Our assembly cells close small power boxes with hand screwdrivers, and the operators spend half their time waiting on the tool.
We want a bench-top robot with two work tables that drives the screws on one table while a person loads the other.

1. Volume is 200 machines a year. It is a middle-priced product.
2. The work is open plastic boxes of 132 x 80 x 48 mm, two to a table, with a neck 28 mm across and 19 mm long on one short end. The screw bosses lie 48 mm lengthways and 25 mm sideways from the box's middle, 36 mm below the rim and as little as 12 mm from the inside wall. The box will change every year or two.
3. The screws are M3 x 8 with 5.6 mm heads. Torque is adjustable to 1.5 N m, and idle speed is 1,000 rpm. The push on a screw stays below 50 N, so that bosses don't crack. Missing, stripped and proud screws must be reported.
4. Travel is 500 mm across both tables, 300 mm front to back on each, and 100 mm vertically. Speed is 600 mm/s horizontally and 300 mm/s vertically. The tool returns to a taught point within 0.1 mm.
5. Each table carries 10 kg. The vertical axis carries a tool head of up to 5 kg.
6. Screws come from our blow feeder, which stands behind the machine. It has an 8 mm hose and a four-pole GX16 plug.
7. The machine fits a space 900 mm wide, 700 mm deep and 1,000 mm high with the tables anywhere in their travel, feeder hose excluded. With both tables loaded it puts no more than 100 kg on the bench.
8. The bench has 220 V single phase and air at 5 bar. Our teach pendant has a nine-pin D-sub plug.
9. On an emergency stop, a fully loaded table halts within 50 mm from full speed, and the head must not drop. Restart needs a deliberate reset.

---

## What the boxes and the bench ask for

Two boxes, their locating bars and the plate's own screws take a plate of 210 x 260 mm. With 300 mm of travel, that plate sweeps 560 mm front to back. The control panel in front brings it to about 610 mm, inside the 700 allowed. The plates' middles stand 300 mm apart, so the screws span 300 + 96 = 396 mm of the 500 mm travel.

The main load cases are:

- a table of about 4 kg with 10 kg on it, at 600 mm/s
- a 5 kg head on the vertical axis
- the vertical axis stalling on a box that is out of its nest, about 600 N
- a 100 N knock on the nozzle, 28 mm below its 12 mm shank: 100 x 28 / 166 mm³ = 17 MPa

## Who moves, the tables or the beam

| Choice | Taken | Alternative | Why it loses |
|---|---|---|---|
| Front-to-back motion | fixed gantry, two tables moving under it | still tables, moving gantry | roughly 20 kg of beam, columns and head would sweep over the operator's hands |
| Horizontal drives | toothed belt, 60 mm a turn | ball screw, 20 mm lead | at the 1,800 rpm it needs, the same stepper gives about the same force, and three long screws with their bearings cost more than belts |
| Vertical drive | ball screw, 10 mm lead | belt | a broken belt drops the head |
| Pushing the screw | air cylinder through a spring | the vertical axis itself | it can stall at 600 N against a limit of 50 N |

The base is 700 mm wide and 450 mm deep behind the control panel. The table beds are sunk into its deck, and a table run back overhangs the rear. Run out, a table stops at the edge of the sloping panel, short of the buttons.

## Force on each axis

| Axis | Needs | Has |
|---|---|---|
| Table | 14 kg x 0.6² / (2 x 0.05 m) = 50 N to stop | 65 N at full speed; 1.2 N m x 2π / 0.06 m = 126 N at the shaft near standstill |
| Across | 9.5 kg, likewise 34 N | 85 N at full speed; the 1.9 N m motor is limited to 135 N to spare the belt |
| Vertical | 5 kg x 9.81 = 49 N | 140 N at 300 mm/s |

Closed-loop NEMA 23 steppers drive all four axes. The vertical motor has a spring brake, because a ball screw runs back under load. A tension spring takes part of the head's weight.

The beam is an extruded C, 100 mm high. Its top and bottom walls alone give I = 2 x 5 x 68 x 47.5² = 1.5 million mm⁴. A 100 N head then sags 100 x 700³ / (48 x 69,000 x 1.5 million) = 0.007 mm. Twist is not covered by this, since the bit hangs well in front of the beam; it has to be worked out.

Three cross members of 20 x 30 mm carry the table beds. If one took the whole 600 N stall at a bed's middle, its moment would be 600 x 170 x 470 / 640 = 75 N m. Across a 5 mm hole that is 33 MPa.

## Pressing gently and knowing the screw is home

At the bench's 5 bar, the 16 mm cylinder would give 201 mm² x 0.5 MPa = 100 N, twice the limit. It always runs its full 75 mm, and a spring passes the push on. The screw meets the boss at 60.6 mm and is home at 68.6 mm. The spring is therefore squeezed 14.4 mm at first and 6.4 mm at the end, out of 20 mm available. If the bit is blocked more than 5.6 mm early, a solid stop passes on all that the cylinder gives. With the driver's weight, the bit presses with an estimated 39 N, falling to 29 N. The regulator is therefore set to 0.19 MPa. A blocked bit then gets 201 mm² x 0.19 MPa + 9 N = 47 N, where 9 N is the weight of the driver and its slide, about 0.9 kg. That is only 3 N under the limit, or 0.015 MPa, and leaves out the blow as the driver lands, which the throttles must soften. Of the piston's 38 N the spring takes up to 39 - 9 = 30 N, which leaves 8 N for friction. A trial on the first machine must show that the valve still switches at this pressure and the piston still runs its full 75 mm, and how much slower. If the valve doesn't, a direct-acting one is needed.

An inductive sensor loses sight of the driver's slide block 0.4 mm before the screw is home. Depth first and torque after means a good screw. Torque alone means a proud one, by 0.4 mm or more. Depth alone means a stripped or missing one.

## Reaching 36 mm down beside a wall

The feed hose joins the nozzle at 25 degrees, and two sprung jaws hold the screw until the bit pushes it through. They hover 8 mm over the boss, so they hang 28 mm inside the box. As a head passes, the jaws swing out to 11.2 mm from the axis at the rim, with the wall at 12. The box's rounded inside corner and the nest's 0.2 mm play leave about 0.4 mm.

The boxes sit in laminate bars on a plate that is separate from the table. Six screws hold it on two dowels, so it can be changed for the next product.

## Materials and processes at 200 a year

Eight extrusion dies each replace much milling; whether they pay off has still to be costed. No moulds are needed.

| Pieces | Material | Process |
|---|---|---|
| Side members, console, columns, beam, beds, covers | aluminium 6063-T6 | extruded, sawn, milled, anodised |
| Cross members, saddles, tables, head blocks | aluminium 6061-T6 | sawn or milled; bed end caps laser-cut |
| Floor, decks, rear panel, home flags | steel DC01 | laser, some folded; zinc or paint |
| Chain mast and brackets, bearing retainer | steel S355 | laser, some folded |
| Hood, column covers, console and column caps | aluminium 5052-H32 | laser; hood folded |
| Fixtures | phenolic laminate | milled |
| Nozzle; jaws | 16MnCr5; O1 | milled, hardened, ground |
| Idler axles | 42CrMo4 | turned, ground |
| Push rod, coupler, spring posts, feed tube | stainless 303 | turned or cut from bar |
| Guide bush; stop sleeve | brass C360; stainless 304 | turned; sawn tube |
| Hose anchor | acetal | milled |
| Balance, buffer and jaw springs | spring steel | coiled |

Extrusion asks for constant sections, so rail shoulders, deck grooves and cable space run the full length. Milling is left with seats, windows and notches. Dowels locate beam, columns, cross members and table beds.

Rails, motors, belts, ball screw, cylinder, screwdriver, drag chains, power supplies and drives are bought. The controller board is FR4, 160 x 100 mm.

## Cables, hose and the stop circuit

Leads and air tubes for the moving units rise inside the left column and pass through a drag chain along the beam. Those for the head go on through a second. The beam motor's cables run outside, to plugs on the rear panel. The feed hose runs outside the chains, where its bends can be wider than their 38 mm radius. Behind the left column it ends in a push-in joiner, as the feeder's own hose would otherwise have nothing to plug into.

The stop button opens both channels of a safety relay. It at once sets the vertical brake, lifts the screwdriver and ends the feeder's blast. The drives brake the tables and lose power after 0.3 s. A loaded table needs 0.6 / (65 / 14) = 0.13 s.

## Putting it together and getting back in

1. Wire the electrics on the open floor.
2. Add the base frame, table units, rear panel and console.
3. Fit the columns and beam, then the vertical unit and head.
4. Lay chains, cables and hoses. Slide the decks in and close the columns.

For service, the middle deck draws out to the rear and uncovers the controller board. The left column has hand holes under a cover, and the chains have snap-open lids.

## Check against the brief

The model that follows doesn't have the guard that I ask for in this text. Until it does, loading one table while the other works is missed, and the machine can't be released.

| Target | Verdict |
|---|---|
| Travel 500 / 300 / 100 mm | met; the bit misses a 24 mm strip at each plate's back and 16 mm at the far left, and only 74 mm of the vertical travel lies above the bare table, 59 mm above the fixture plate |
| Boxes as given, changed every year or two | jaws clear the wall by 0.4 mm, to be tested; the fixture plate is exchanged |
| 600 and 300 mm/s | met by calculation, at 600 and 1,800 rpm with the forces above |
| Return within 0.1 mm | to be tested; one encoder count is 60 / 4,000 = 0.015 mm, but belt and beam twist add to it |
| 10 kg table, 5 kg head | drive force met, 65 N against 50 N and 140 N against 49 N; guides to be checked against their ratings and tested |
| 1.5 N m, 1,000 rpm | met by the screwdriver's rating |
| Push below 50 N | 39 N calculated for a normal screw and 47 N if the bit is blocked early, with the regulator at 0.19 MPa, both without the landing blow; to be tested |
| Bad screws reported | to be tested; the buyer must say if heads under 0.4 mm proud may pass |
| 900 x 700 x 1,000 mm | met without the guard: about 800 x 610 x 890; open with it |
| 100 kg on the bench | met on an estimate without the guard: 63 + 20 = 83 kg; open with it, as it may weigh 17 kg at most |
| Loaded table stops in 50 mm | 39 mm calculated, plus the way run while the relay and the board react; 11 mm / 600 mm/s leaves them 0.018 s, and if they need more, the table motors must be stronger; to be tested |
| Head holds, deliberate reset | brake and relay provided; the brake's torque must still be specified, above 49 N x 0.01 m / 2π = 0.08 N m; to be tested |
| Feeder, pendant, mains and air | met by the matching sockets and fittings, with a joiner for the feeder's hose behind the left column; the feeder's and pendant's pin layouts are still to be asked for |
| Middle price | not costed; to be done before release |

Weak spots that stay open:

- A stall puts about 600 N x 0.086 m / 2 = 26 N m on each vertical guide block. At the rearmost screws it puts 600 N x 0.125 m / 2 = 38 N m on each table block. Both must be compared with the blocks' ratings; if they are too high, the vertical drive's current must be limited.
- The tables have no brakes. If the mains fails, a table runs into its rubber buffer with 0.5 x 14 x 0.6² = 2.5 J, of the 3.9 J that it can take. The guard must cover this run too.
- The slit beside the tables is 7 mm. Those along the beam and the vertical unit are about 9 and 10 mm and admit a fingertip. The guard asked for below must keep hands away from these too.
- No guard separates the operator from the moving tables. The machine must bring its own interlocked guard, which holds the table being loaded still and the head away from it while the other table works; the one stop relay can't do this, as it cuts all four drives. How the guard fits into the 90 mm of depth still free has to be worked out, and it adds cost and weight.
- How well the feeder's blast escapes around the jaws needs a trial; if too little does, the nozzle's 4.5 mm vent must grow.

design.py (build123d, millimetres) builds the pieces and their assembly, and ends with product, the parts list, where each made piece names the folder of its shop programs. Part 1 of 5:

FILE: design.py
"""Desktop screw fastening robot: a fixed gantry with X and Z over two tables, with one blow-fed electric screwdriver."""

import math
from functools import cache
from typing import NamedTuple

from build123d import *


# ---------------------------------------------------------------- threads and rows of screws
UP, DOWN, LEFT, RIGHT, FRONT, BACK = (0, 0, 1), (0, 0, -1), (-1, 0, 0), (1, 0, 0), (0, -1, 0), (0, 1, 0)
SIDES = (-1, 1)
CAP, BUTTON, SUNK, GRUB, DOWEL, SERRATED = "ISO4762", "ISO7380", "ISO10642", "ISO4026", "ISO2338", "serrated flange button screw"
PITCH = {3: 0.5, 4: 0.7, 5: 0.8, 6: 1, 8: 1.25, 16: 1.5}
CLEARANCE = {3: 3.4, 4: 4.5, 5: 5.5, 6: 6.6, 8: 9}
COUNTERBORE = {3: 6.5, 4: 8, 5: 10, 6: 11}
DRILL_POINT = 0.3  # height of a 118 degree point, in diameters
LEAD_IN, SLIP, PANEL_PLAY = 0.4, 0.05, 0.2
PRESS, RING_PRESS, BUSH_PRESS = 0.02, 0.01, 0.035  # interference of pins, bearing rings and the bush
CORNER, WIDE_CORNER = 4.5, 6.5  # inside corners, for cutters of 8 and 12
# Screws on what moves or turns go in with medium thread locker; M4 nuts have a nylon insert.


class Row(NamedTuple):
    """Like screws or dowels. A seat lies under a head, its z away from the work; grip is what is passed, sink the room above."""

    standard: str
    d: float
    length: float
    grip: float
    seats: list
    sink: float = 0

    def at(self, *places):
        return self._replace(seats=[place * seat for place in places for seat in self.seats])

    def within(self, place):
        return self.at(place.inverse())

    def only(self, k):
        return self._replace(seats=[self.seats[k]])


def facing(way, points):
    return [Plane(point, z_dir=way).location for point in points]


def row(standard, d, length, grip, way, points, sink=0):
    return Row(standard, d, length, grip, facing(way, points), sink)


def grid(xs, ys, zs):
    return [(x, y, z) for x in xs for y in ys for z in zs]


def pair(half, middle=0):
    return (middle - half, middle + half)


def spaced(count, pitch, middle=0):
    return [middle + (k - (count - 1) / 2) * pitch for k in range(count)]


# ---------------------------------------------------------------- bought motion parts
class Guide(NamedTuple):
    """A profile rail and its block."""

    width: float
    rail_height: float
    waist: float
    pitch: float
    screw: int
    head: float
    sink: float
    height: float
    gap: float
    block_width: float
    block_length: float
    steel_length: float
    holes: float
    deep: float


RAIL_15 = Guide(15, 15, 11, 60, 4, 7.5, 5.3, 28, 4.3, 34, 61.4, 39.4, 26, 5)  # profile rail 15: M4 at 60, block holes 26 x 26
RAIL_12 = Guide(12, 8, 10, 25, 3, 6, 4.5, 13, 3, 27, 45.4, 32.4, 20, 3.5)  # miniature rail 12: M3 at 25, block holes 20 x 20


def rail_holes(guide, length, middle=0):
    return spaced(int((length - 12) // guide.pitch) + 1, guide.pitch, middle)


def rail_screws(guide, length, screw_length):
    under_head = guide.rail_height - guide.sink
    return row(CAP, guide.screw, screw_length, under_head, UP, grid([0], rail_holes(guide, length), [under_head]))


def block_screws(guide, length, grip, sink=0, standard=CAP):
    return row(standard, guide.screw, length, grip, UP, grid(pair(guide.holes / 2), pair(guide.holes / 2), [guide.height + grip]), sink)


MOTOR_SIDE, MOTOR_HOLES, MOTOR_PILOT, MOTOR_FLANGE = 56.4, 47.14, 38.1, 5  # NEMA 23
MOTOR_SHAFT, MOTOR_SHAFT_LENGTH, SHAFT_FLAT, FLAT_LENGTH, ROTOR_D, ROTOR_IN = 8, 21, 0.5, 18, 26, 13
SHORT_MOTOR, LONG_MOTOR, ENCODER_D, ENCODER_LENGTH, BRAKE_D, BRAKE_LENGTH = 56, 76, 44, 12, 52, 22
MOTOR_PLUG_OUT, MOTOR_PLUG_BACK = 36, 7  # the lead box: from the axis, and from the motor's rear face
MOTOR_SEAT, MOTOR_WINDOW = MOTOR_PILOT + 0.1, 26  # the window passes the pulley or the coupling
MOTOR_SCREWS = row(CAP, 4, 12, MOTOR_FLANGE, DOWN, grid(pair(MOTOR_HOLES / 2), pair(MOTOR_HOLES / 2), [-MOTOR_FLANGE]))

BELT_PITCH, BELT_WIDTH, PULLEY_TEETH = 3, 15, 20  # HTD 3M: 60 mm a turn
BELT_TIP, BELT_LAND, BELT_BACK = 8.02, 9.17, 10.35  # radii round the pulley
PULLEY_Z, PULLEY_LENGTH, PULLEY_FLANGE, FLANGE_T = 9, 18, 23, 1
BELT_Z = PULLEY_Z + PULLEY_LENGTH / 2
HUB_D, HUB_LENGTH = 20, 7  # the hub faces the motor, so that the shaft enters 19
FLAT_SCREW = row(GRUB, 4, 6, 0, RIGHT, [(MOTOR_SHAFT / 2 - SHAFT_FLAT + 6, 0, -HUB_LENGTH / 2)])
JAM_SCREW = row(GRUB, 4, 6, 0, BACK, [(0, MOTOR_SHAFT / 2 + 6, -HUB_LENGTH / 2)])
IDLER_BORE, IDLER_BEARING = 9.5, (5, 6.9, 11, 5)  # bearing 685: bore, inner ring, outside, width
IDLER_SPACER = (5.2, 6.8, PULLEY_LENGTH - 2 * IDLER_BEARING[3])
AXLE_SEAT, AXLE_COLLAR, AXLE_SHOULDER, AXLE_TAIL, AXLE_ROOM = 6, 6.8, (9, 0.5), 2.5, (13, 2)
CLIP_GROOVE, CLIP_D, CLIP_T = 3.2, 7, 0.6  # DIN 6799
TONGUE_Z, TONGUE_HALF = (28, 35), 8  # the arm that an idler hangs from
TAKE_UP_WIDTH, Y_TAKE_UP, X_TAKE_UP = 6, (-2, 3), (-5, 2)  # the idler holders' slots, about their screws: 2 to slacken, the rest to tighten
BED_FLOOR = 8
CLAMP_X, CLAMP_HALF, CLAMP_Z, CLAMP_HEEL_Z, CLAMP_PLATE_TOP, CLAMP_PLATE_X = (-6.5, 9.15), 13.5, 10, 26.5, 35, 13.3
CLAMP_GROOVES, GROOVE_WIDTH, GROOVE_DEPTH, BELT_SQUEEZE = 9, 2.2, 1.25, 0.25
CLAMP_PLATE_SCREWS = row(BUTTON, 3, 10, CLAMP_PLATE_X - CLAMP_X[1], RIGHT, grid([CLAMP_PLATE_X], pair(7.5), [31]))
PLATE_T, PLATE_GRIP = 10, 5.5  # saddle and carriage plates
CLAMP_SCREWS = row(CAP, 4, 12, PLATE_GRIP, UP, grid([-2], pair(9.5), [PLATE_GRIP]), PLATE_T - PLATE_GRIP)
# Root, tip, height. A slide meets its buffer 1 past its travel; X and Y can then squeeze it by 9 (3.9 J) before anything hard meets, Z its pair by over 3
BUFFER_SIZE, Z_BUFFER_SIZE, BUFFER_GAP = (15, 12.6, 15), (10, 8.4, 8), 1
RUNNING_GAP = 1  # between a slide and its bed's wall
BUFFER_STUD = row("", 4, 5, 0, UP, [(0, 0, 0)])
# A home sensor's fork lies flat on a wall; on an overrun the flag passes through it into a hole
SENSOR_X, SENSOR_HALF, SENSOR_T, SENSOR_EAR_X, SENSOR_EAR_T = (-15, 3), 6.7, 6, -9, 3
SENSOR_SLOT, SENSOR_LEAD, FLAG_WAY = 5, (-8.5, 0, 0), 10
SENSOR_SCREWS = row(BUTTON, 3, 6, SENSOR_EAR_T, UP, grid([-12], pair(3.5), [SENSOR_EAR_T]))
FLAG_WIDTH, FLAG_Y, FLAG_T = 8, (-13.5, 14), 1.5
FLAG_SCREWS = row(BUTTON, 3, 6, FLAG_T, UP, grid([0], (-10.2, -4), [FLAG_T]))

# ---------------------------------------------------------------- base
BASE_HALF, BASE_DEPTH, BASE_TOP = 350, 450, 140
FOOT_D, FOOT_HEIGHT, FLOOR_T, SHEET_T, BEND_R = 30, 20, 3, 2, 2
FLOOR_TOP = FOOT_HEIGHT + FLOOR_T
SIDE_WIDTH, SIDE_HEIGHT = 30, BASE_TOP - FLOOR_TOP
SIDE_OUTER_WALL, SIDE_INNER_WALL, SIDE_CELLS = 9, 5, ((8, 49), (55, 106))
SLOT_MOUTH, SLOT_WIDTH, SLOT_LIP, SLOT_DEPTH = 6, 11, 2.2, 6
DECK_Z, DECK_GROOVE, GROOVE_IN = 135.5, 2.6, 3
SIDE_IN = BASE_HALF - SIDE_WIDTH
SIDE_AT = {s: Pos(s * (BASE_HALF - SIDE_WIDTH / 2), 0, FLOOR_TOP) for s in SIDES}
CROSS_SECTION, CROSS_TOP, CROSS_YS = (20, 30), 115, (110, 225, 340)
CROSS_AT = [Pos(0, y, CROSS_TOP) for y in CROSS_YS]
CROSS_SCREWS = {s: row(CAP, 5, 16, SIDE_INNER_WALL, (s, 0, 0), grid([s * (SIDE_IN + SIDE_INNER_WALL)], [0], (-7.5, -22.5)), SIDE_WIDTH - SIDE_INNER_WALL) for s in SIDES}
CROSS_DOWELS = {s: row(DOWEL, 5, 12, 0, (-s, 0, 0), [(s * (SIDE_IN + SIDE_INNER_WALL - 12), 0, -CROSS_SECTION[1] / 2)]) for s in SIDES}
FOOT_X = 333
FEET = {s: row("", 8, 20, FLOOR_T, DOWN, grid([s * FOOT_X], (35, 420), [FOOT_HEIGHT])) for s in SIDES}
FLOOR_SCREWS = {s: row(BUTTON, 4, 10, FLOOR_T, DOWN, grid([s * FOOT_X], (80, 225, 370), [FOOT_HEIGHT])) for s in SIDES}

CONSOLE_WALL, FASCIA_Y, NOSE_Y, NOSE_Z, SLOPE_Y = 3, -40, -50, (72, 96), -6
CONSOLE_LIP_Y, CONSOLE_LIP_T, CONSOLE_BEADS, BEAD_D = -15, 5, ((-44.5, 78), (-33.5, 27), (-6, 133.5)), 7.5
CONSOLE_SCREWS = row(BUTTON, 4, 8, FLOOR_T, DOWN, grid((-200, 0, 200), [-22], [FOOT_HEIGHT]))
PANEL = Pos(0, (NOSE_Y + SLOPE_Y) / 2, (NOSE_Z[1] + BASE_TOP) / 2) * Rot(45, 0, 0)
BUTTON_D, STOP_D, PANEL_NUT_T = 19, 16, 3  # panel holes of 19.2 and 16.2
BUTTONS_AT = [PANEL * Pos(x, 0, 0) for x in (-236, -155, 7, 191, 232)]  # mode, left start, feed, right start, reset
STOP_AT = PANEL * Pos(271, 0, 0)
SOCKET_AT = Pos(-269, FASCIA_Y, 44.5) * Rot(90, 0, 0)
ROCKER_AT = Pos(264, FASCIA_Y, 44.5) * Rot(90, 0, 0)
SOCKET_CUT, SOCKET_SHELL, ROCKER_CUT = (20, 11.5, 2), (19.3, 10.7), (28.7, 22, 1.6)  # D-sub 9 and its rear shell, IEC 60807-3; rocker 31 x 25
SOCKET_FLANGE, SOCKET_NOSE, SOCKET_BACK = 1, 7, -7
SOCKET_POSTS = row("", 3, 4, SOCKET_FLANGE, UP, grid(pair(12.5), [0], [SOCKET_FLANGE])).at(SOCKET_AT)
CAP_LAP_Y, CAP_LAP_Z = 20, (25, 125)  # the caps lap onto the side members
CAP_SCREWS = {s: row(BUTTON, 3, 8, SHEET_T, (s, 0, 0), [(s * (BASE_HALF + SHEET_T), y, z) for y, z in CONSOLE_BEADS]) for s in SIDES}
LAP_SCREWS = {s: row(BUTTON, 4, 10, SHEET_T, (s, 0, 0), grid([s * (BASE_HALF + SHEET_T)], [CAP_LAP_Y / 2], (40, 115))) for s in SIDES}

REAR_T, REAR_TOP, DECK_FLANGE = 3, 133, 18
REAR_Y = BASE_DEPTH + REAR_T
REAR_SCREWS = {s: row(BUTTON, 4, 10, REAR_T, BACK, grid([s * (BASE_HALF - SIDE_OUTER_WALL / 2)], [REAR_Y], (45, 110))) for s in SIDES}
Y_SPACING, Y_HALF = 150, 60
DECK_PLAY = 0.5
MID_DECK_HALF = Y_SPACING - Y_HALF + GROOVE_IN - DECK_PLAY
SIDE_DECK_HALF = (SIDE_IN - Y_SPACING - Y_HALF) / 2 + GROOVE_IN - DECK_PLAY
DECKS_AT = [Pos(x, 0, DECK_Z) for x in (*pair((SIDE_IN + Y_SPACING + Y_HALF) / 2), 0)]
DECK_SCREWS = row(SERRATED, 3, 5, SHEET_T, BACK, grid(pair(40), [REAR_Y + SHEET_T], [-12]))  # they earth the decks


def on_rear(x, z):
    return Plane((x, REAR_Y, z), LEFT, BACK).location


INLET_AT, FAN_AT, FEEDER_AT, X_SOCKETS_AT = on_rear(265, 60), on_rear(0, 72), on_rear(-70, 72), [on_rear(x, 72) for x in (-210, -240)]
INLET_CUT, GX_D, GX_NOSE, GX_BACK, GX_PLUG = (27.5, 32), 16, 8, -10, (3, 39)  # IEC C14 with fuse; GX16 socket and plug
GX_POLES = {"Feeder": 4, "Motor": 5, "Cord": 6, "Encoder": 7}  # no plug fits another's socket
FAN_SIDE, FAN_DEPTH, FAN_FLANGE = 60, 25, 4
INLET_SCREWS = row(SUNK, 3, 6, 3, UP, grid(pair(20), [0], [3]))
FAN_SCREWS = row(BUTTON, 4, 14, REAR_T + FAN_FLANGE, UP, grid(pair(25), pair(25), [0]))
VENT_WIDTH, VENT_PITCH, FLOOR_VENTS = 4, 7, grid(pair(170), [15], [0])

# Electrics on the floor
SUPPLY_SIZE, SUPPLY_AT = (215, 115, 30), Pos(160, 280, FLOOR_TOP)
SUPPLY_SCREWS = row(BUTTON, 4, 6, FLOOR_T, DOWN, grid(pair(75), pair(25), [-FLOOR_T]))  # the case takes 3 of screw at most
TOOL_SUPPLY_SIZE, TOOL_SUPPLY_AT = (129, 97, 30), Pos(170, 110, FLOOR_TOP)
TOOL_SUPPLY_SCREWS = row(BUTTON, 3, 5, FLOOR_T, DOWN, grid(pair(52.5), pair(38.5), [-FLOOR_T]))  # and this one 2
TERMINAL_PITCH, TERMINAL_STEP, TERMINAL_FOOT, TERMINAL_TOP = 9.5, 17, 6, 15
DRIVE_SIZE = (118, 75.5, 34)
# Each drive lies under a deck, with its screws and plugs clear of the Y beds
DRIVES_AT = {axis: Pos(x, y, FLOOR_TOP) * Rot(0, 0, turn) for axis, x, y, turn in (("y2", -15, 287, 0), ("y1", -15, 172, 0), ("z", -272, 70, 90), ("x", -272, 195, 90))}
DRIVE_SCREWS = row(BUTTON, 3, 6, 3, UP, grid(pair(55), [0], [3]))
RELAY_SIZE, RELAY_AT = (64, 45, 100), Pos(283, 52, FLOOR_TOP) * Rot(0, 0, 90)
FILTER_SIZE, FILTER_AT = (44, 50, 28), Pos(245, 385, FLOOR_TOP)
STRIP_SIZE, (STRIP_AT, FUSES_AT) = (24, 50, TERMINAL_TOP), (Pos(x, 382, FLOOR_TOP) * Rot(0, 0, 90) for x in (-48, 40))
LIMITER_SIZE, LIMITER_AT = (24, 50, 24), Pos(297, 297, FLOOR_TOP)
CONTROLLER_SIZE, CONTROLLER_AT = (44, 50, 38), Pos(285, 178, FLOOR_TOP)
CORD_SOCKET_AT = facing(LEFT, [(-CONTROLLER_SIZE[0] / 2, 0, 27)])[0]
EARED_AT = (RELAY_AT, FILTER_AT, STRIP_AT, FUSES_AT, LIMITER_AT, CONTROLLER_AT)
EAR_SIZE, EAR_SCREWS = (14, 70), row(BUTTON, 3, 6, 3, UP, grid([0], pair(30), [3]))
TAG_T, EARTH_NUT_D, EARTH_NUT_T, BARE_SPOT = 0.8, 10, 4.6, 12
# An earth stud: a serrated flange nut bites into a bare spot, and a lock nut holds the tag on it.
# The floor has one for the inlet and one for each lead: to the supply, the tool supply, the rear panel and the console
FLOOR_EARTHS_AT = [Pos(x, y, FLOOR_TOP) for x, y in ((300, 370), (283, 243), (247, 128), (305, 405), (235, 30))]
REAR_EARTH_AT, CONSOLE_EARTH_AT = Plane((305, BASE_DEPTH, 90), LEFT, FRONT).location, Pos(230, -22, FLOOR_TOP + CONSOLE_LIP_T)
EARTHS_AT = [*FLOOR_EARTHS_AT, REAR_EARTH_AT, CONSOLE_EARTH_AT]
EARTH_SCREW = row(BUTTON, 4, 16, FLOOR_T + EARTH_NUT_T + TAG_T, DOWN, [(0, 0, -FLOOR_T)])
CONSOLE_EARTH_SCREW = row(SUNK, 4, 20, CONSOLE_LIP_T + EARTH_NUT_T + TAG_T, DOWN, [(0, 0, -CONSOLE_LIP_T)]).at(CONSOLE_EARTH_AT)
BOARD_SIZE, STANDOFF_HEIGHT, HEADER_HEIGHT = (160, 100, 1.6), 10, 8
BOARD_AT = Pos(-7, 50, FLOOR_TOP + STANDOFF_HEIGHT)  # open from above once the middle deck is drawn out
BOARD_HOLES = grid(pair(75), pair(45), [0]) + grid([0], pair(31), [0])
BOARD_SCREWS = row(BUTTON, 3, 6, BOARD_SIZE[2], UP, BOARD_HOLES).at(BOARD_AT * Pos(0, 0, BOARD_SIZE[2]))
STANDOFF_SCREWS = row(BUTTON, 3, 6, FLOOR_T, DOWN, BOARD_HOLES).at(BOARD_AT * Pos(0, 0, -STANDOFF_HEIGHT - FLOOR_T))
BOARD_PLUGS = {
    **{name: (x, -43) for name, x in zip(("pendant", "mode", "start 1", "feed", "start 2", "reset"), spaced(6, 22))},
    **{name: (x, 43) for name, x in zip(("z drive", "x drive", "y1 drive", "y2 drive", "feeder", "tool"), spaced(6, 22))},
    **{name: (-72, y) for name, y in zip(("y1 home", "y2 home", "x home", "z home"), spaced(4, 16))},
    **{name: (-61, y) for name, y in zip(("brake", "head", "valve"), spaced(3, 24))},
    "power": (72, 0),
    "relay": (72, -22),
}

# ---------------------------------------------------------------- Y units: x across, y along, z up from the bed's underside
Y_UNITS = [Pos(s * Y_SPACING, 0, CROSS_TOP) for s in SIDES]
Y_FRONT, Y_TRAVEL, Y_DRAWN = 84, 300, (150, 168)  # the saddle's middle
SADDLES_AT = [unit * Pos(0, y, 0) for unit, y in zip(Y_UNITS, Y_DRAWN)]
Y_CAP_T, Y_TOP, Y_WALL, Y_WALL_TOP, Y_LEDGE, SHOULDER = 5, 55, 5, 40, 4, 2  # the slit under the cover is too narrow for a finger
Y_ENDS = (Y_CAP_T, BASE_DEPTH - Y_CAP_T)
Y_COVER_T, Y_COVER_BEAD = 2.5, 8
Y_RAIL_X, Y_RAIL_LENGTH = 37, 400
Y_RAILS_AT = [Pos(x, Y_FRONT + Y_TRAVEL / 2, BED_FLOOR) for x in pair(Y_RAIL_X)]
Y_BLOCKS_AT = [Pos(x, 0, BED_FLOOR) for x in pair(Y_RAIL_X)]
Y_MOTOR_Y, Y_BELT_CENTRES = 415, 378  # belt 816-3M
Y_MOTOR_AT, Y_IDLER_AT = Pos(0, Y_MOTOR_Y, 0), Pos(0, Y_MOTOR_Y - Y_BELT_CENTRES, 0)
Y_RAIL_SCREWS = rail_screws(RAIL_15, Y_RAIL_LENGTH, 16).at(*Y_RAILS_AT)
Y_BED_SCREWS = row(BUTTON, 5, 16, BED_FLOOR, UP, grid(pair(22), [0], [BED_FLOOR]))
Y_BED_DOWELS = row(DOWEL, 5, 12, 0, UP, grid([0], CROSS_YS[::2], [6]))  # the first in a hole, the second in a slot
DOWEL_SLOT = pair(1)
Y_CAP_FACES = ((FRONT, 0), (BACK, BASE_DEPTH))
Y_CAP_SCREWS = [row(SUNK, 4, 12, Y_CAP_T, way, grid(pair(49), [y], [5.5])) for way, y in Y_CAP_FACES]
Y_COVER_SCREWS = [row(BUTTON, 3, 10, Y_CAP_T, way, grid(pair(Y_HALF - Y_COVER_BEAD / 2), [y], [Y_TOP - Y_COVER_BEAD / 2])) for way, y in Y_CAP_FACES]
YOKE_Y, YOKE_HALF, YOKE_FOOT_HALF, YOKE_TOP, YOKE_POST_TOP = (8, 22), 50, 22, 40, 50
Y_TENSION_SCREWS = row(BUTTON, 4, 20, YOKE_Y[0], FRONT, grid(pair(45), [0], [33]))
YOKE_SCREWS = row(SERRATED, 5, 40, YOKE_TOP - BED_FLOOR, UP, grid(pair(15), [(sum(YOKE_Y) - sum(Y_TAKE_UP)) / 2], [YOKE_TOP]))
SADDLE_Z, SADDLE_HALF, SADDLE_CHEEK, TABLE_Z = BED_FLOOR + RAIL_15.height, 45, (61, 73), 60
Y_CLAMP_AT, Y_FLAG_X = Pos(0, -5, 0), -Y_RAIL_X - SENSOR_LEAD[0]  # the clamp stays clear of the pulley on an overrun
Y_BLOCK_SCREWS = block_screws(RAIL_15, 10, PLATE_GRIP, PLATE_T - PLATE_GRIP).at(*Y_BLOCKS_AT)
Y_BUFFERS_AT = [facing(way, [(0, y, 43)])[0] for way, y in ((BACK, YOKE_Y[1]), (FRONT, Y_ENDS[1]))]
Y_SENSOR_AT = Plane((Y_FLAG_X, Y_ENDS[1], SADDLE_Z - FLAG_T / 2), RIGHT, FRONT).location
Y_FLAG_AT = Pos(Y_FLAG_X, SADDLE_HALF, SADDLE_Z) * Rot(0, 180, 0)
Y_LEAD_HOLE = (-Y_RAIL_X, Y_ENDS[1] - 4)

# Tables and fixtures
TABLE_AT = Pos(0, 40, 0)  # behind the saddle's middle, so that a table that has run out stops short of the buttons
TABLE_SIZE, FIXTURE_SIZE, FIXTURE_R = (206, 256, 10), (210, 260, 15), 8
FIXTURE_Z = TABLE_Z + TABLE_SIZE[2]
NEST_Z = FIXTURE_Z + FIXTURE_SIZE[2]
CHEEK_X = sum(SADDLE_CHEEK) / 2
TABLE_SCREWS = row(CAP, 5, 16, 4.5, UP, grid(pair(CHEEK_X), pair(36), [TABLE_Z + 4.5]), 5.5)
TABLE_DOWELS = row(DOWEL, 5, 24, 0, UP, grid(pair(CHEEK_X), [18], [FIXTURE_Z + 6]))  # through the table into the fixture
FIXTURE_SCREWS = row(CAP, 5, 16, 7, UP, grid(pair(75), pair(118), [FIXTURE_Z + 7]) + grid(pair(95), [0], [FIXTURE_Z + 7]), 8)
BOX_SIZE, BOX_R, BOX_STEP, BOX_WALL, NEST_Y, NEST_PLAY = (132, 80, 48), 15, 35, 2.5, 60, 0.2
NECK_D, NECK_LENGTH, NECK_Z, BOX_BOSS, BOX_BOSS_TOP = 28, 19, 29, (48, 25), 12
BAR_HEIGHT, CROSS_BAR, SIDE_BAR = 20, (110, 17), (19, 196)
CROSS_BAR_RELIEF, NECK_NOTCH, LUG_POCKET = (42, 8, 6), (30, 7), (12, 26, 8)
NESTS_AT = [Pos(0, y, NEST_Z) for y in pair(NEST_Y)]
CROSS_BARS_AT = [nest * Rot(0, 0, turn) * Pos(0, -(BOX_SIZE[1] + CROSS_BAR[1]) / 2 - NEST_PLAY, 0) for nest in NESTS_AT for turn in (0, 180)]
SIDE_BARS_AT = [Pos(x, 0, NEST_Z) for x in pair((BOX_SIZE[0] + SIDE_BAR[0]) / 2 + NEST_PLAY)]
CROSS_BAR_SCREWS = row(CAP, 5, 25, 13, UP, grid(pair(39), [0], [13]), 7)
SIDE_BAR_SCREWS = row(CAP, 5, 25, 13, UP, grid([0], spaced(3, 85), [13]), 7)

# ---------------------------------------------------------------- gantry
COLUMN_SIZE, COLUMN_FRONT, GANTRY_TOP = (30, 80), 345, 500
COLUMN_SIDE_WALL, COLUMN_END_WALL, COLUMN_CAP_T = 4, 6, 1.5
COLUMN_X, COLUMN_Y = BASE_HALF + COLUMN_SIZE[0] / 2, COLUMN_FRONT + COLUMN_SIZE[1] / 2
COLUMN_AT = {s: Pos(s * COLUMN_X, COLUMN_Y, FLOOR_TOP) for s in SIDES}
COLUMN_CAPS_AT = {s: Pos(s * COLUMN_X, COLUMN_Y, GANTRY_TOP) for s in SIDES}
COLUMN_INSIDE, COLUMN_REACH = BASE_HALF + COLUMN_SIDE_WALL, COLUMN_SIZE[0] - COLUMN_SIDE_WALL  # screws bear on the inner wall, through holes in the outer
COLUMN_SCREWS = {s: row(CAP, 6, 12, COLUMN_SIDE_WALL, (s, 0, 0), grid([s * COLUMN_INSIDE], pair(27, COLUMN_Y), (37, 122)), COLUMN_REACH) for s in SIDES}
COLUMN_DOWELS = {s: row(DOWEL, 5, 12, 0, (s, 0, 0), grid([s * COLUMN_INSIDE], [COLUMN_Y], (37, 122))) for s in SIDES}
COLUMN_CAP_SCREWS = row(BUTTON, 3, 8, COLUMN_CAP_T, UP, grid(pair(7), pair((COLUMN_SIZE[1] - COLUMN_END_WALL) / 2), [COLUMN_CAP_T]))
TRUNK_Y, TRUNK_WIDTH, TRUNK_LOW, TRUNK_HIGH, TRUNK_NOTCH = 388, 38, (46, 70), (479, 496), 24  # the cables' way
TRUNK_WINDOWS = (TRUNK_LOW, (170, 230), (310, 370), TRUNK_HIGH)  # the middle two are hand holes under the left column's cover
TRUNK_GROMMET_AT = Plane((-SIDE_IN, TRUNK_Y, sum(TRUNK_LOW) / 2), BACK, RIGHT).location
COLUMN_COVER_SIZE = (66, 256, 1.5)
COLUMN_COVERS_AT = {s: Plane((s * BASE_HALF, COLUMN_Y, 270), BACK, (-s, 0, 0)).location for s in SIDES}
COLUMN_COVER_SCREWS = row(BUTTON, 3, 6, COLUMN_COVER_SIZE[2], UP, grid([0], pair(113), [COLUMN_COVER_SIZE[2]]))

# X unit: x down, y to the right, z forward from the beam's back
BEAM_HALF, BEAM_BACK = 50, 420
X_UNIT = Plane((0, BEAM_BACK, GANTRY_TOP - BEAM_HALF), DOWN, FRONT).location
X_TRAVEL, X_DRAWN = 500, -162
CARRIAGE_AT = X_UNIT * Pos(0, X_DRAWN, 0)
BEAM_WALL, BEAM_WALL_TOP, BEAM_SEAT, TROUGH_HALF, BEAM_CELL_TOP, BEAM_BOSS = 5, 68, 36, 16.5, 26, (35, 15)
X_RAIL_X, X_RAIL_LENGTH = 27, 660
X_RAILS_AT = [Pos(x, 0, BEAM_SEAT) for x in pair(X_RAIL_X)]
X_BLOCKS_AT = [Pos(*p) for p in grid(pair(X_RAIL_X), pair(31.5), [BEAM_SEAT])]
X_RAIL_SCREWS = rail_screws(RAIL_15, X_RAIL_LENGTH, 16).at(*X_RAILS_AT)
X_MOTOR_Y, X_BELT_CENTRES = -306, 600  # belt 1260-3M
X_MOTOR_AT, X_IDLER_AT = Pos(0, X_MOTOR_Y, 0) * Rot(0, 0, 90), Pos(0, X_MOTOR_Y + X_BELT_CENTRES, 0)
BEAM_SCREWS = {s: row(CAP, 5, 16, COLUMN_SIDE_WALL, (0, s, 0), grid(pair(40), [s * COLUMN_INSIDE], [8]) + grid(pair(22), [s * COLUMN_INSIDE], [31]), COLUMN_REACH) for s in SIDES}
BEAM_DOWELS = {s: row(DOWEL, 4, 12, 0, (0, s, 0), [(x, s * COLUMN_INSIDE, z) for x, z in ((40, 31), (-28, BED_FLOOR / 2))]) for s in SIDES}
X_IDLER_FOOT, X_IDLER_HALF = (307, 337), 16
X_IDLER_SCREWS = row(SERRATED, 5, 35, TONGUE_Z[1] - BED_FLOOR, UP, grid(pair(9), [319], [TONGUE_Z[1]]))
X_TENSION_SCREW = row(CAP, 4, 25, COLUMN_INSIDE - X_IDLER_FOOT[1], BACK, [(0, COLUMN_INSIDE, BELT_Z)], COLUMN_REACH)
CARRIAGE_Z, CARRIAGE_HALF, CARRIAGE_TOP, CHEEK = BEAM_SEAT + RAIL_15.height, 84, 82, (41, 53)
CHEEK_MID = sum(CHEEK) / 2
X_BLOCK_SCREWS = block_screws(RAIL_15, 10, PLATE_GRIP, CARRIAGE_TOP - CARRIAGE_Z - PLATE_GRIP).at(*X_BLOCKS_AT)
X_BUFFERS_AT = {s: facing((0, -s, 0), [(0, s * BASE_HALF, CARRIAGE_Z + 1.5)])[0] for s in SIDES}
X_SENSOR_X = 22
X_SENSOR_AT = Plane((X_SENSOR_X, -BASE_HALF, CARRIAGE_Z - FLAG_T / 2), LEFT, BACK).location
X_FLAG_AT = Pos(X_SENSOR_X, -CARRIAGE_HALF, CARRIAGE_Z) * Rot(180, 0, 0)
COVER_HALF, COVER_T, COVER_BEVEL, COVER_GROOVES, COVER_GROOVE = 40, 3, (8, 1.2), spaced(5, 5), (2, 0.6)
X_COVER_Z, X_COVER_HALF = BEAM_BACK - COLUMN_FRONT, 378
X_COVER_SCREWS = {s: row(BUTTON, 5, 8, COVER_T, UP, grid(pair(22), [s * 369], [X_COVER_Z + COVER_T])) for s in SIDES}

# Z unit: x to the right, y up, z forward from the bed's back
Z_BOTTOM, Z_TRAVEL = 335, 100
Z_UNIT = Pos(X_DRAWN, BEAM_BACK - CARRIAGE_TOP, Z_BOTTOM) * Rot(90, 0, 0)
Z_HALF, Z_LENGTH, Z_WALL, Z_WALL_TOP, Z_COVER_Z, Z_FOOT_T = 50, 207, 6, 35, 44, 8
Z_FIXING_YS = pair(CHEEK_MID, GANTRY_TOP - BEAM_HALF - Z_BOTTOM)
Z_BED_SCREWS = row(SUNK, 5, 12, Z_WALL, UP, grid(pair(10), Z_FIXING_YS, [Z_WALL]))
Z_DOWELS = row(DOWEL, 5, 12, 0, UP, grid([0], Z_FIXING_YS, [5]))
Z_RAIL_X, Z_RAIL_LENGTH, Z_RAIL_Y, Z_BLOCK_Y = 29.5, 150, 77, 127
Z_RAILS_AT = [Pos(x, Z_RAIL_Y, Z_WALL) for x in pair(Z_RAIL_X)]
Z_BLOCKS_AT = [Pos(x, Z_BLOCK_Y, Z_WALL) for x in pair(Z_RAIL_X)]
Z_RAIL_SCREWS = rail_screws(RAIL_12, Z_RAIL_LENGTH, 8).at(*Z_RAILS_AT)
SCREW_D, SCREW_LEAD, SCREW_Z, JOURNAL, DRIVE_END = 12, 10, 22, 8, 6  # ball screw 12 x 10
SCREW_AT = Pos(0, 0, SCREW_Z) * Rot(-90, 0, 0)
FIXED_BEARING, LOOSE_BEARING = (8, 12.5, 22, 7), (8, 11.5, 19, 6)  # 608 and 698
CIRCLIP, END_FLOAT = (7.6, 10.4, 0.8), 0.5  # DIN 471; the lower journal slides this far either way in its bearing
CIRCLIP_LUG, CIRCLIP_GAP, CIRCLIP_ROOM, JOURNAL_END = (3.2, 2.4), 1.8, 16.5, -8.5  # the spread clip needs a circle of 14.7
CIRCLIP_Y = -LOOSE_BEARING[3] - END_FLOAT - CIRCLIP[2]
BEARING_BLOCK_Y, BEARING_LIP, BEARING_WINDOW, RETAINER = (159, 175), 2.3, 17, (42, 28, 4)
FIXED_YS = [BEARING_BLOCK_Y[0] + BEARING_LIP + k * FIXED_BEARING[3] for k in (0, 1)]
RETAINER_Y = FIXED_YS[1] + FIXED_BEARING[3]  # the rings stand proud of the block, so that the retainer always clamps them
LOCK_NUT_LENGTH, DRIVE_END_Y, COUPLING_Y, COUPLING_D = 8, (184, 196), (185, 210), 20
COUPLING_SCREWS = row(GRUB, 4, 4, 0, UP, [(0, y, SCREW_Z + d / 2 - SHAFT_FLAT + 4) for y, d in ((190, DRIVE_END), (202, MOTOR_SHAFT))])
Z_FLAG_X, Z_FLAG_Z = -31, 36
BEARING_BLOCK_SCREWS = row(CAP, 4, 25, 20, UP, grid(pair(-Z_FLAG_X), [sum(BEARING_BLOCK_Y) / 2], [Z_WALL + 20]), 18)  # their heads lie under the flag's way
RETAINER_SCREWS = row(BUTTON, 3, 10, RETAINER_Y + RETAINER[2] - BEARING_BLOCK_Y[1], BACK, grid(pair(15), [RETAINER_Y + RETAINER[2]], pair(8, SCREW_Z)))
Z_SADDLE_Y, Z_BOSS, Z_PAD_HALF, Z_WING, Z_SADDLE_TOP = (109, 142), (15.5, 7), 43, (Z_WALL_TOP + RUNNING_GAP, 43), 54
Z_HORN_TOP = Z_LENGTH - Z_BUFFER_SIZE[2] - BUFFER_GAP  # the saddle's horns meet the upper buffers
NUT_D, NUT_SEAT, NUT_LENGTH, NUT_FLANGE, NUT_HOLES = 24, 24.1, 30, (40, 30, 10), 11.3
NUT_SCREWS = row(BUTTON, 4, 20, NUT_FLANGE[2], BACK, grid(pair(NUT_HOLES), [Z_SADDLE_Y[1] + NUT_FLANGE[2]], pair(NUT_HOLES, SCREW_Z)))
Z_BLOCK_SCREWS = block_screws(RAIL_12, 20, 17, 18).at(*Z_BLOCKS_AT)
Z_FLAG_AT = Pos(Z_FLAG_X, Z_SADDLE_Y[1] + 1, Z_FLAG_Z)
Z_SENSOR_AT = Plane((Z_FLAG_X, BEARING_BLOCK_Y[0], Z_FLAG_Z + FLAG_T / 2), LEFT, FRONT).location
Z_BUFFERS_AT = facing(BACK, grid(pair(Z_RAIL_X), [0], [30])) + facing(FRONT, grid(pair(45.5), [Z_LENGTH], [43]))
Z_PLATE_TOP, Z_PLATE_Z = Z_LENGTH + 12, (-22, 51)
Z_END_HOLES = [(x, z) for half, z in ((Z_HALF - Z_WALL / 2, 25), (38, Z_WALL / 2)) for x in pair(half)]
Z_FOOT_SCREWS = row(CAP, 3, 16, Z_FOOT_T, FRONT, [(x, -Z_FOOT_T, z) for x, z in Z_END_HOLES])
Z_PLATE_SCREWS = row(CAP, 3, 20, Z_PLATE_TOP - Z_LENGTH, BACK, [(x, Z_PLATE_TOP, z) for x, z in Z_END_HOLES])
Z_MOTOR_AT = Plane((0, Z_PLATE_TOP, SCREW_Z), RIGHT, FRONT).location
Z_LEAD_HOLE = (-36, 32)
Z_COVER_SCREWS = [row(BUTTON, 3, 8, COVER_T, UP, grid(pair(10), [y], [Z_COVER_Z + COVER_T])) for y in (-Z_FOOT_T / 2, sum(BEARING_BLOCK_Y) / 2)]
HOOD_T, HOOD_TOP = 1.5, 312
HOOD_SCREWS = {s: row(BUTTON, 3, 6, HOOD_T, (s, 0, 0), grid([s * (Z_HALF + HOOD_T)], [Z_LENGTH + 6], (-12, 34))) for s in SIDES}
MAST_T, MAST_TOP, SHELF_X, SHELF_LENGTH, MAST_WINDOW = 3, 390, (-50, -15), 46, (32, 14)
MAST_SCREWS = row(BUTTON, 4, 10, MAST_T, DOWN, grid(spaced(3, 33), [Z_LENGTH + 6], [Z_PLATE_Z[0] - MAST_T]))

# Drag chains 18 x 37: each link's heading, from the fixed end
LINK_PITCH, LINK_HALF, LINK_INSIDE, LINK_R, LINK_FLOOR, LINK_BEND = 33.3, 23.5, 18.5, 11, 3, 52
X_HEADINGS = [0] * 13 + [20, 58, 92, 122, 150, 168, 172, 174, 176, 177, 178] + [180] * 4
Z_HEADINGS = [0] * 5 + [45, 90, 135] + [180] * 4
Z_CHAIN_X, BRACKET_HALF, BRACKET_T = 24, 25, 4
X_CHAIN_AT = Pos(-312, TRUNK_Y, GANTRY_TOP + LINK_R)
Z_CHAIN_AT = Z_UNIT * Pos(Z_CHAIN_X, 352, Z_PLATE_Z[0] + LINK_R) * Rot(0, 0, 90)


def chain_places(start, headings):
    places, x, z = [], 0, 0
    for heading in headings:
        places.append(start * Pos(x, 0, z) * Rot(0, -heading, 0))
        x, z = x + LINK_PITCH * math.cos(math.radians(heading)), z + LINK_PITCH * math.sin(math.radians(heading))
    return places


X_LINKS, Z_LINKS = chain_places(X_CHAIN_AT, X_HEADINGS), chain_places(Z_CHAIN_AT, Z_HEADINGS)
CHAIN_ENDS_AT = [X_LINKS[0], X_LINKS[-1] * Rot(180, 0, 0), Z_LINKS[0], Z_LINKS[-1]]
END_HOLES = grid([LINK_PITCH / 2], pair(12), [0])
ANCHOR_SCREWS = row(BUTTON, 4, 8, LINK_FLOOR, UP, END_HOLES).at(Pos(0, 0, LINK_FLOOR - LINK_R))
# Low heads lie toward the cables, nuts outside
CHAIN_BOLTS = [ANCHOR_SCREWS._replace(length=n, grip=LINK_FLOOR + t).at(end) for end, n, t in zip(CHAIN_ENDS_AT[1:], (12, 12, 14), (MAST_T, MAST_T, BRACKET_T))]

# ---------------------------------------------------------------- head: on the bit's axis, under the nozzle holder
HEAD = Pos(-151, 230, 321)
HEAD_PLATE_Y, HEAD_PLATE_X, HEAD_PLATE_STEP, HEAD_PLATE_TOP = (46, 54), (-71, 42), (-29, 137), 261
HEAD_SCREWS = row(SUNK, 5, 16, 8, UP, grid(pair(CHEEK_MID), (135, 185), [Z_SADDLE_TOP + 8]))
SPARE_HOLES = row("", 4, 0, 0, FRONT, [(x, HEAD_PLATE_Y[0], z) for x, z in ((21, 20), (38, 251))])
RAIL_PLATE_X, RAIL_PLATE_Y, RAIL_PLATE_Z = (-29, 18), 38, (10, 200)
RAIL_PLATE_SCREWS = row(CAP, 4, 10, 3.5, BACK, grid((-22, 12), [HEAD_PLATE_Y[0] + 3.5], (28, 190)), 4.5)
SLIDE_RAIL_LENGTH, SLIDE_RAIL_Z, SLIDE_BLOCK_Z, STROKE = 180, 103, 156, 75
SLIDE_RAIL_AT, SLIDE_BLOCK_AT = (Pos(0, RAIL_PLATE_Y, z) * Rot(90, 0, 0) for z in (SLIDE_RAIL_Z, SLIDE_BLOCK_Z))
SLIDE_RAIL_SCREWS = rail_screws(RAIL_12, SLIDE_RAIL_LENGTH, 10).at(SLIDE_RAIL_AT)
# Shoulders set the rail, the block and the driver's clamp parallel to the bit; dowels centre clamp and nozzle on it
SLIDE_HALF, SLIDE_Y, SLIDE_Z, SLIDE_LIP_Z, COLLAR_BACK, LOW_SHOULDER = 20, (18, 25), (119, 179), 133, 19, 1.5
SLIDE_SCREWS = block_screws(RAIL_12, 6, 3, 4).at(SLIDE_BLOCK_AT)
DRIVER_NECK, COLLAR_TOP, COLLAR_EAR, COLLAR_SLIT = 28, 128, 24, 2
COLLAR_SCREWS = row(SUNK, 3, 12, 6, BACK, grid(pair(15), [SLIDE_Y[1]], [(SLIDE_Z[0] + COLLAR_TOP) / 2]))
COLLAR_DOWEL = row(DOWEL, 3, 8, 0, FRONT, [(-8, COLLAR_BACK - 3, (SLIDE_Z[0] + COLLAR_TOP) / 2)])
PINCH_SCREW = row(CAP, 3, 16, 10, FRONT, [(19.5, -9, (SLIDE_Z[0] + COLLAR_TOP) / 2)])
CYLINDER_XY, CYLINDER_SEAT, CYLINDER_NOSE = (-37, 22), (250, 259), 16  # ISO 6432, 16 bore: nose M16 x 1.5, rod M6, ports M5
CYLINDER_AT = Pos(*CYLINDER_XY, CYLINDER_SEAT[1]) * Rot(180, 0, 0)
CYLINDER_D, CYLINDER_PORTS, ROD_THREAD = 20, (-6, -46 - STROKE), (22, 38)
THROTTLES_AT = [CYLINDER_AT * Plane((0, CYLINDER_D / 2, z), RIGHT, BACK).location * Rot(0, 0, turn) for z, turn in zip(CYLINDER_PORTS, (140, 215))]
MOUNT_X, MOUNT_Y, MOUNT_R = (-71, -10), 39, 12
MOUNT_SCREWS = row(CAP, 4, 14, HEAD_PLATE_Y[0] - MOUNT_Y, FRONT, grid((-65, -15), [MOUNT_Y], [sum(CYLINDER_SEAT) / 2]))
LUG_X, LUG_HALF, LUG_Z = (-47, -26), 8, (147, 156)
LUG_SCREWS = row(BUTTON, 3, 10, 6, LEFT, grid([LUG_X[1]], [CYLINDER_XY[1]], (160, 174)))
COUPLER_D, COUPLER_Z, COUPLER_FLATS = 13, (205, 232), (11, 8)
PUSH_ROD_D, PUSH_ROD_Z, PUSH_ROD_THREADS, ROD_CHAMFER = 6, (105, CYLINDER_SEAT[1] - ROD_THREAD[1]), (14, 18), 0.7  # jammed against the piston rod's end
PUSH_ROD_LENGTH = PUSH_ROD_Z[1] - PUSH_ROD_Z[0]
BUSH_D, BUSH_BORE, BUSH_SEAT, BUSH_Z, BUSH_TOP = 11, 6.1, 9, 117, LUG_Z[1] - 0.5
STOP_SLEEVE = (8, 0.8)  # outside, wall; inside the buffer spring
BUFFER_SPRING, BUFFER_GIVE = (12, 1.2), 20  # outside, wire
BALANCE_SPRING, BALANCE_X = (9, 1.2), -230
POST_D, POST_NECK, POST_GROOVE, POST_END, POST_FLATS, POST_STUD = 8, 5, 10, 3, 7, 8
POST_THREAD, POST_RELIEF, POST_CHAMFER = 4, (3, 1.2), 0.5
LOWER_POST_AT = HEAD * facing(LEFT, [(HEAD_PLATE_X[0], sum(HEAD_PLATE_Y) / 2, 142)])[0]
UPPER_POST_AT = Z_UNIT * facing(LEFT, [(-Z_HALF - HOOD_T, 299, 41)])[0]
BRACKET_TOP, BRACKET_WINDOW, BRACKET_SLOT = 450, (312, (24, 22)), (374, (10, 36))
BRACKET_X, BRACKET_Y = (HEAD.inverse() * Z_LINKS[-1]).position.X, (HEAD.inverse() * Z_LINKS[-1]).position.Y - LINK_R
BRACKET_SCREWS = row(CAP, 4, 12, BRACKET_T, UP, grid(pair(14, BRACKET_X), [sum(HEAD_PLATE_Y) / 2], [HEAD_PLATE_TOP + BRACKET_T]))
HEAD_SOCKET_AT = Pos(BRACKET_X, BRACKET_Y + LINK_R, HEAD_PLATE_TOP + BRACKET_T)  # the head's three sensors end here
HEAD_SOCKET_SIZE, HEAD_PLUG_SIZE = (21, 12, 12), (19, 6, 10)
HEAD_PLUG_AT = HEAD_SOCKET_AT * Pos(0, -HEAD_PLUG_SIZE[1] / 2, HEAD_SOCKET_SIZE[2])
HEAD_SOCKET_SCREWS = row(BUTTON, 3, 6, 3, UP, grid(pair(14.5), [0], [3]))
DRIVER_CABLE_D, TIE_SECTION, TIE_HOLES = 6, (1, 2.5), pair(4.8)
TIE_AT = Pos(BRACKET_X, -3, 399)  # holds the screwdriver's cable where its free loop begins
HOSE_D, HOSE_XY, RING_X, RING_Y, RING_Z, HOSE_ROOT = 8, (-95, 32), (-118, -87), (21, 43), (219, 232), (-52, 249.5)
# Two push-in collets hold the hose without squeezing its bore: one in the feed tube, one in the anchor that takes the loop's pull
HOSE_WAY, COLLET_D, COLLET_LENGTH, HOSE_ANCHOR_Z, RING_LEAD_XY = 8.2, 12, 8, (RING_Z[1], 242), (-113, 27)
COLLET_BARB, BARB_ZS, BARB_LAND = 12.2, (-2, -4, -6), 0.5  # the barbs bite by 0.2 in acetal and 0.15 in steel
HOSE_BRACKET_T = HEAD_PLATE_Y[0] - RING_Y[1]
HOSE_BRACKET_SCREWS = row(BUTTON, 3, 8, HOSE_BRACKET_T, FRONT, grid([-63], [RING_Y[1]], (229, 244)))
RING_SCREWS, HOSE_ANCHOR_SCREWS = (row(BUTTON, 3, 10, HOSE_BRACKET_T, BACK, grid(pair(4, -109), [HEAD_PLATE_Y[0]], [sum(zs) / 2])) for zs in (RING_Z, HOSE_ANCHOR_Z))
HOLDER_R, HOLDER_HALF, HOLDER_Y = 11, 17, 30
HOLDER_SCREWS = row(CAP, 4, 20, RAIL_PLATE_Z[0], DOWN, grid(pair(6), [(RAIL_PLATE_Y + HEAD_PLATE_Y[0]) / 2], [0]))
HOLDER_DOWELS = row(DOWEL, 3, 12, 0, DOWN, grid(pair(13), [(RAIL_PLATE_Y + HEAD_PLATE_Y[0]) / 2], [RAIL_PLATE_Z[0] - 6]))
NOZZLE_SHANK, NOZZLE_HALF, NOZZLE_CHEEK, NOZZLE_CHEEK_Z = 11.97, 8, 11, -28
SPOUT_Z, NOZZLE_END = -44, -49  # the spout turns the screw upright before it reaches the jaws
DIMPLE_D, DIMPLE_FLOOR = 4.1, 4.5  # the set screw enters the shank, which clocks the nozzle and keeps it in
SHANK_SCREW = row(GRUB, 4, 6, 0, RIGHT, [(DIMPLE_FLOOR + 6, 0, RAIL_PLATE_Z[0] / 2)])
NOZZLE_CORE, NOZZLE_SLOT, WING_HALF, WING_OUT, WING_LENGTH = 4.5, (-31, -4), 6, 7, 41
SCREW_WAY, BIT_GUIDE, BIT_FUNNEL, BIT_GUIDE_Z = 6.2, 4.4, 6, -16  # for M3 x 8 screws with heads of 5.6
NOZZLE_VENT, NOZZLE_VENT_Z = 4.5, -22  # lets the blast out behind the jaws once the screw stops the mouth
FEED_ANGLE, JUNCTION_Z = 25, -41
FEED_AT = Pos(0, 0, JUNCTION_Z) * Rot(0, -FEED_ANGLE, 0)
FEED_TUBE_D, FEED_SPIGOT, FEED_TUBE_Z, HOSE_SOCKET = 14, 8, (29, 55), 12
FEED_BORE, FEED_WAY, FEED_SEAT, FEED_CHAMFER = 6, 6.1, (8.1, 12.2), 0.3  # the way widens at each step, so that no head catches
FEED_SCREW = row(CAP, 3, 8, 8 + FEED_SPIGOT / 2 - WING_OUT, LEFT, [(-FEED_SPIGOT / 2 - 8, 0, 33)]).at(FEED_AT)

JAW_HALF, JAW_PLAY, JAW_PIVOT, JAW_PIN, JAW_EYE, JAW_OPEN = 5, 0.1, (8.5, -23), 2, 2.3, 5.4  # a head passes at 3.9 degrees
JAW_BACK, JAW_TOP, JAW_KNEE, JAW_HIP, JAW_TIP = WING_HALF, -7, -30, (9, -45), (4, -62)  # each jaw shuts against the nozzle, which centres the pair
JAW_THROAT, JAW_FUNNEL, JAW_CONE, JAW_MOUTH = -50, 7.4, -56, 3.2
JAW_SPRING, JAW_SPRING_Z, JAW_SPRING_SEAT, JAW_POCKET = (4.5, 0.6), -11, 3.5, (4.8, 3.5)  # 11 N shut, 16 N as a head passes
JAWS_AT = [Rot(0, 0, turn) for turn in (180, 0)]
JAW_SPRING_SEATS = [jaw * facing(BACK, [(0, JAW_SPRING_SEAT, JAW_SPRING_Z)])[0] for jaw in JAWS_AT]
BIT_D, BIT_TIP, CHUCK_D, CHUCK_Z = 4, 1, 16, 88
HOVER, SCREW_HEAD, SCREW_LENGTH = 8, 2.4, 8  # jaws over the boss; the screw's head and shank
SEATED = BIT_TIP - JAW_TIP[1] + HOVER - SCREW_HEAD  # the driver's travel when the screw is home
# The piston always runs to its end cap, and the buffer spring alone presses the bit: with the driver's weight, 39 N as the screw starts and 29 N at home
PUSH = STROKE - SEATED
# The slide block's steel leaves the depth sensor's eye 0.4 before the screw is home
DEPTH_AT = Pos(-RAIL_12.block_width / 2 - 5, RAIL_PLATE_Y, SLIDE_BLOCK_Z + RAIL_12.steel_length / 2 - SEATED + 0.4) * Rot(90, 0, 0)
DEPTH_HALF, DEPTH_Y, DEPTH_T, DEPTH_EAR_Y = 4, (-4, 13), 7, 27
DEPTH_SCREWS = row(BUTTON, 3, 8, SENSOR_EAR_T, UP, grid([0], pair(3.25, 20), [SENSOR_EAR_T]))
TORQUE_NUT_D, TORQUE_NUT_Z, GRIP_D, GRIP_Z = 27, 94, 34, (138, 212)
# The screwdriver's housing above its grip: z, half width, half depth
DRIVER_ROWS = [(GRIP_Z[1], GRIP_D / 2, GRIP_D / 2), (226, 17.2, 17), (240, 18, 17.4), (254, 21.5, 19.3), (268, 23.6, 20.4), (282, 23.8, 20.5), (295, 23, 20), (305, 20.5, 18), (312, 16, 14), (316, 9, 8)]
DRIVER_PLUG_AT, DRIVER_PLUG_LENGTH = Pos(11, 0, 309) * Rot(0, 19, 0), 68

# Air supply on the base's left side
REGULATOR_HALF, GAUGE_NECK, GAUGE_Z = 20, 1, -6
REGULATOR_AT = Pos(-BASE_HALF - REGULATOR_HALF, 47, 92)
REGULATOR_SCREWS = row(CAP, 4, 16, 8, LEFT, grid([REGULATOR_HALF - 8], pair(12), [-29]))
VALVE_SIZE = (18, 27, 60)
VALVE_AT = Pos(-BASE_HALF - VALVE_SIZE[0] / 2, 280, 75)
VALVE_SCREWS = row(CAP, 3, 25, VALVE_SIZE[0], LEFT, grid([-VALVE_SIZE[0] / 2], [0], pair(13)))
VALVE_PORTS = pair(9.5)
THROTTLE_ELBOW, INLET_ELBOW = (5, 9, 8.5, 19, 4), (9, 14, 15.5, 26, 8)  # stem, body, height, reach, tube
G14, G14_PITCH, G14_LENGTH, FITTING_LENGTH = 13.16, 1.337, 7, 18
AIR_INLET_AT = REGULATOR_AT * Plane((0, -REGULATOR_HALF, 0), RIGHT, FRONT).location * Rot(0, 0, 195)
AIR_OUTLET_AT = REGULATOR_AT * facing(BACK, [(0, REGULATOR_HALF, 0)])[0]
VALVE_FITTINGS_AT = [VALVE_AT * place for place in facing(FRONT, [(0, -VALVE_SIZE[1] / 2, 0)]) + facing(BACK, grid([0], [VALVE_SIZE[1] / 2], VALVE_PORTS))]
COIL_LEAD, SMALL_GROMMET_D = (-370, 100), 7  # the valve's lead and tubes enter the left column
SMALL_GROMMETS_AT = facing(FRONT, [(x, COLUMN_FRONT, z) for x, z in [COIL_LEAD, *[(port.position.X, port.position.Z) for port in VALVE_FITTINGS_AT[1:]]]])
HOSE_CLIP_AT, CABLE_CLIP_AT = (Plane((-COLUMN_X, COLUMN_FRONT + COLUMN_SIZE[1], z), LEFT, BACK).location for z in (80, 325))
P_CLIP_TAB, P_CLIP_REACH, CABLE_PAIR_D = 2, 11, 10.5
JOINER_D, JOINER_WAIST, JOINER_LENGTH = 13.5, (12, 10), 40  # the hose clip grips the joiner under its collar
P_CLIP_SCREWS = row(BUTTON, 4, 8, P_CLIP_TAB, UP, [(0, 0, P_CLIP_TAB)]).at(HOSE_CLIP_AT, CABLE_CLIP_AT)


def clip_eye(d):
    return (P_CLIP_REACH, 0, (d + P_CLIP_TAB) / 2)


# ---------------------------------------------------------------- features
CUT = Mode.SUBTRACT
RISING = (Align.CENTER, Align.CENTER, Align.MIN)


def block(xs, ys, zs, mode=Mode.ADD):
    with Locations((sum(xs) / 2, sum(ys) / 2, sum(zs) / 2)):
        Box(abs(xs[1] - xs[0]), abs(ys[1] - ys[0]), abs(zs[1] - zs[0]), mode=mode)


def boss(d, z0, z1, places=(Location(),), mode=Mode.ADD):
    with Locations(*[place * Pos(0, 0, (z0 + z1) / 2) for place in places]):
        Cylinder(d / 2, abs(z1 - z0), mode=mode)


def bore(d, z0, z1, places=(Location(),)):
    boss(d, z0, z1, places, CUT)


def taper(d0, d1, z0, z1, places=(Location(),), mode=CUT):
    with Locations(*[place * Pos(0, 0, z0) for place in places]):
        Cone(d0 / 2, d1 / 2, z1 - z0, align=RISING, mode=mode)


def blind_hole(d, top, bottom, places=(Location(),)):
    bore(d, top, bottom, places)
    taper(0, d, bottom - DRILL_POINT * d, bottom, places)


def lead_in(d, top, places=(Location(),)):
    taper(d, d + 2 * LEAD_IN, top - LEAD_IN, top, places)


def clearance_holes(*rows):
    for screws in rows:
        bore(CLEARANCE[screws.d], 0, -screws.grip, screws.seats)
        if screws.sink:
            bore(COUNTERBORE[screws.d], 0, screws.sink, screws.seats)
        if screws.standard == SUNK:
            taper(screws.d, 2.24 * screws.d, -0.62 * screws.d, 0, screws.seats)


def tapped_holes(*rows, through=None):
    for screws in rows:
        if through:
            bore(screws.d, -screws.grip, -screws.grip - through, screws.seats)
        else:
            end, pitch = -screws.length - 2 * PITCH[screws.d], PITCH[screws.d]
            bore(screws.d, -screws.grip, end, screws.seats)
            blind_hole(screws.d - pitch, end, end - 2 * pitch, screws.seats)


def dowel_seats(*rows):
    """Blind holes that dowels are pressed into."""
    for dowels in rows:
        blind_hole(dowels.d - PRESS, 0, -dowels.length - 2, dowels.seats)


def dowel_sockets(*rows):
    """Blind holes that slip over the dowels' free ends."""
    for dowels in rows:
        blind_hole(dowels.d + SLIP, dowels.length, -1.5, [seat * Rot(180, 0, 0) for seat in dowels.seats])


def sensor_seat(place, wall):
    bore(FLAG_WAY, 0, -wall, [place])
    bore(CLEARANCE[3], 0, -wall, [place * Pos(*SENSOR_LEAD)])


def slots(screws, reach, width):
    """Slots along y, that reach so far each way from upright screws or dowels."""
    with BuildSketch(Plane.XY.offset(BED_FLOOR)) as sketch:
        with Locations(*[(seat.position.X, seat.position.Y + sum(reach) / 2) for seat in screws.seats]):
            SlotCenterToCenter(reach[1] - reach[0], width, rotation=90)
    return sketch.sketch


def rounded(size, radius, at=(0, 0), plane=Plane.XY):
    with BuildSketch(plane) as sketch:
        with Locations(at):
            RectangleRounded(size[0], size[1], radius)
    return sketch.sketch


def outline(points, plane=Plane.XY):
    """A polygon whose corners are (u, v), or (u, v, radius)."""
    with BuildSketch(plane) as sketch:
        corners = [p[:2] for p in points]
        turn = sum(a[0] * b[1] - a[1] * b[0] for a, b in zip(corners, corners[1:] + corners[:1]))
        Polygon(*(corners if turn > 0 else corners[::-1]), align=None)
        for u, v, radius in [p for p in points if len(p) == 3]:
            fillet(sketch.vertices().sort_by_distance((u, v, 0))[0], radius)
    return sketch.sketch


def both_halves(points):
    return points + [(-p[0], *p[1:]) for p in reversed(points)]


def hexagon(across_flats, z):
    with BuildSketch(Plane.XY.offset(z)) as sketch:
        RegularPolygon(across_flats / 2, 6, major_radius=False)
    return sketch.sketch


def flange(middle, out, fold, length, t, r):
    """The section of a right-angle bend and its leg; middle lies on the inner face, where the flat ends."""
    with BuildSketch(Plane(middle, out, Vector(out).cross(Vector(fold)))) as sketch:
        with BuildLine():
            RadiusArc((0, 0), (r, r), -r)
            Polyline((r, r), (r, r + length), (r + t, r + length), (r + t, r))
            RadiusArc((r + t, r), (0, -t), r + t)
            Line((0, -t), (0, 0))
        make_face()
    return sketch.sketch


def across(y):
    """The plane of a section in x and z; it extrudes toward -y."""
    return Plane.XZ.offset(-y)
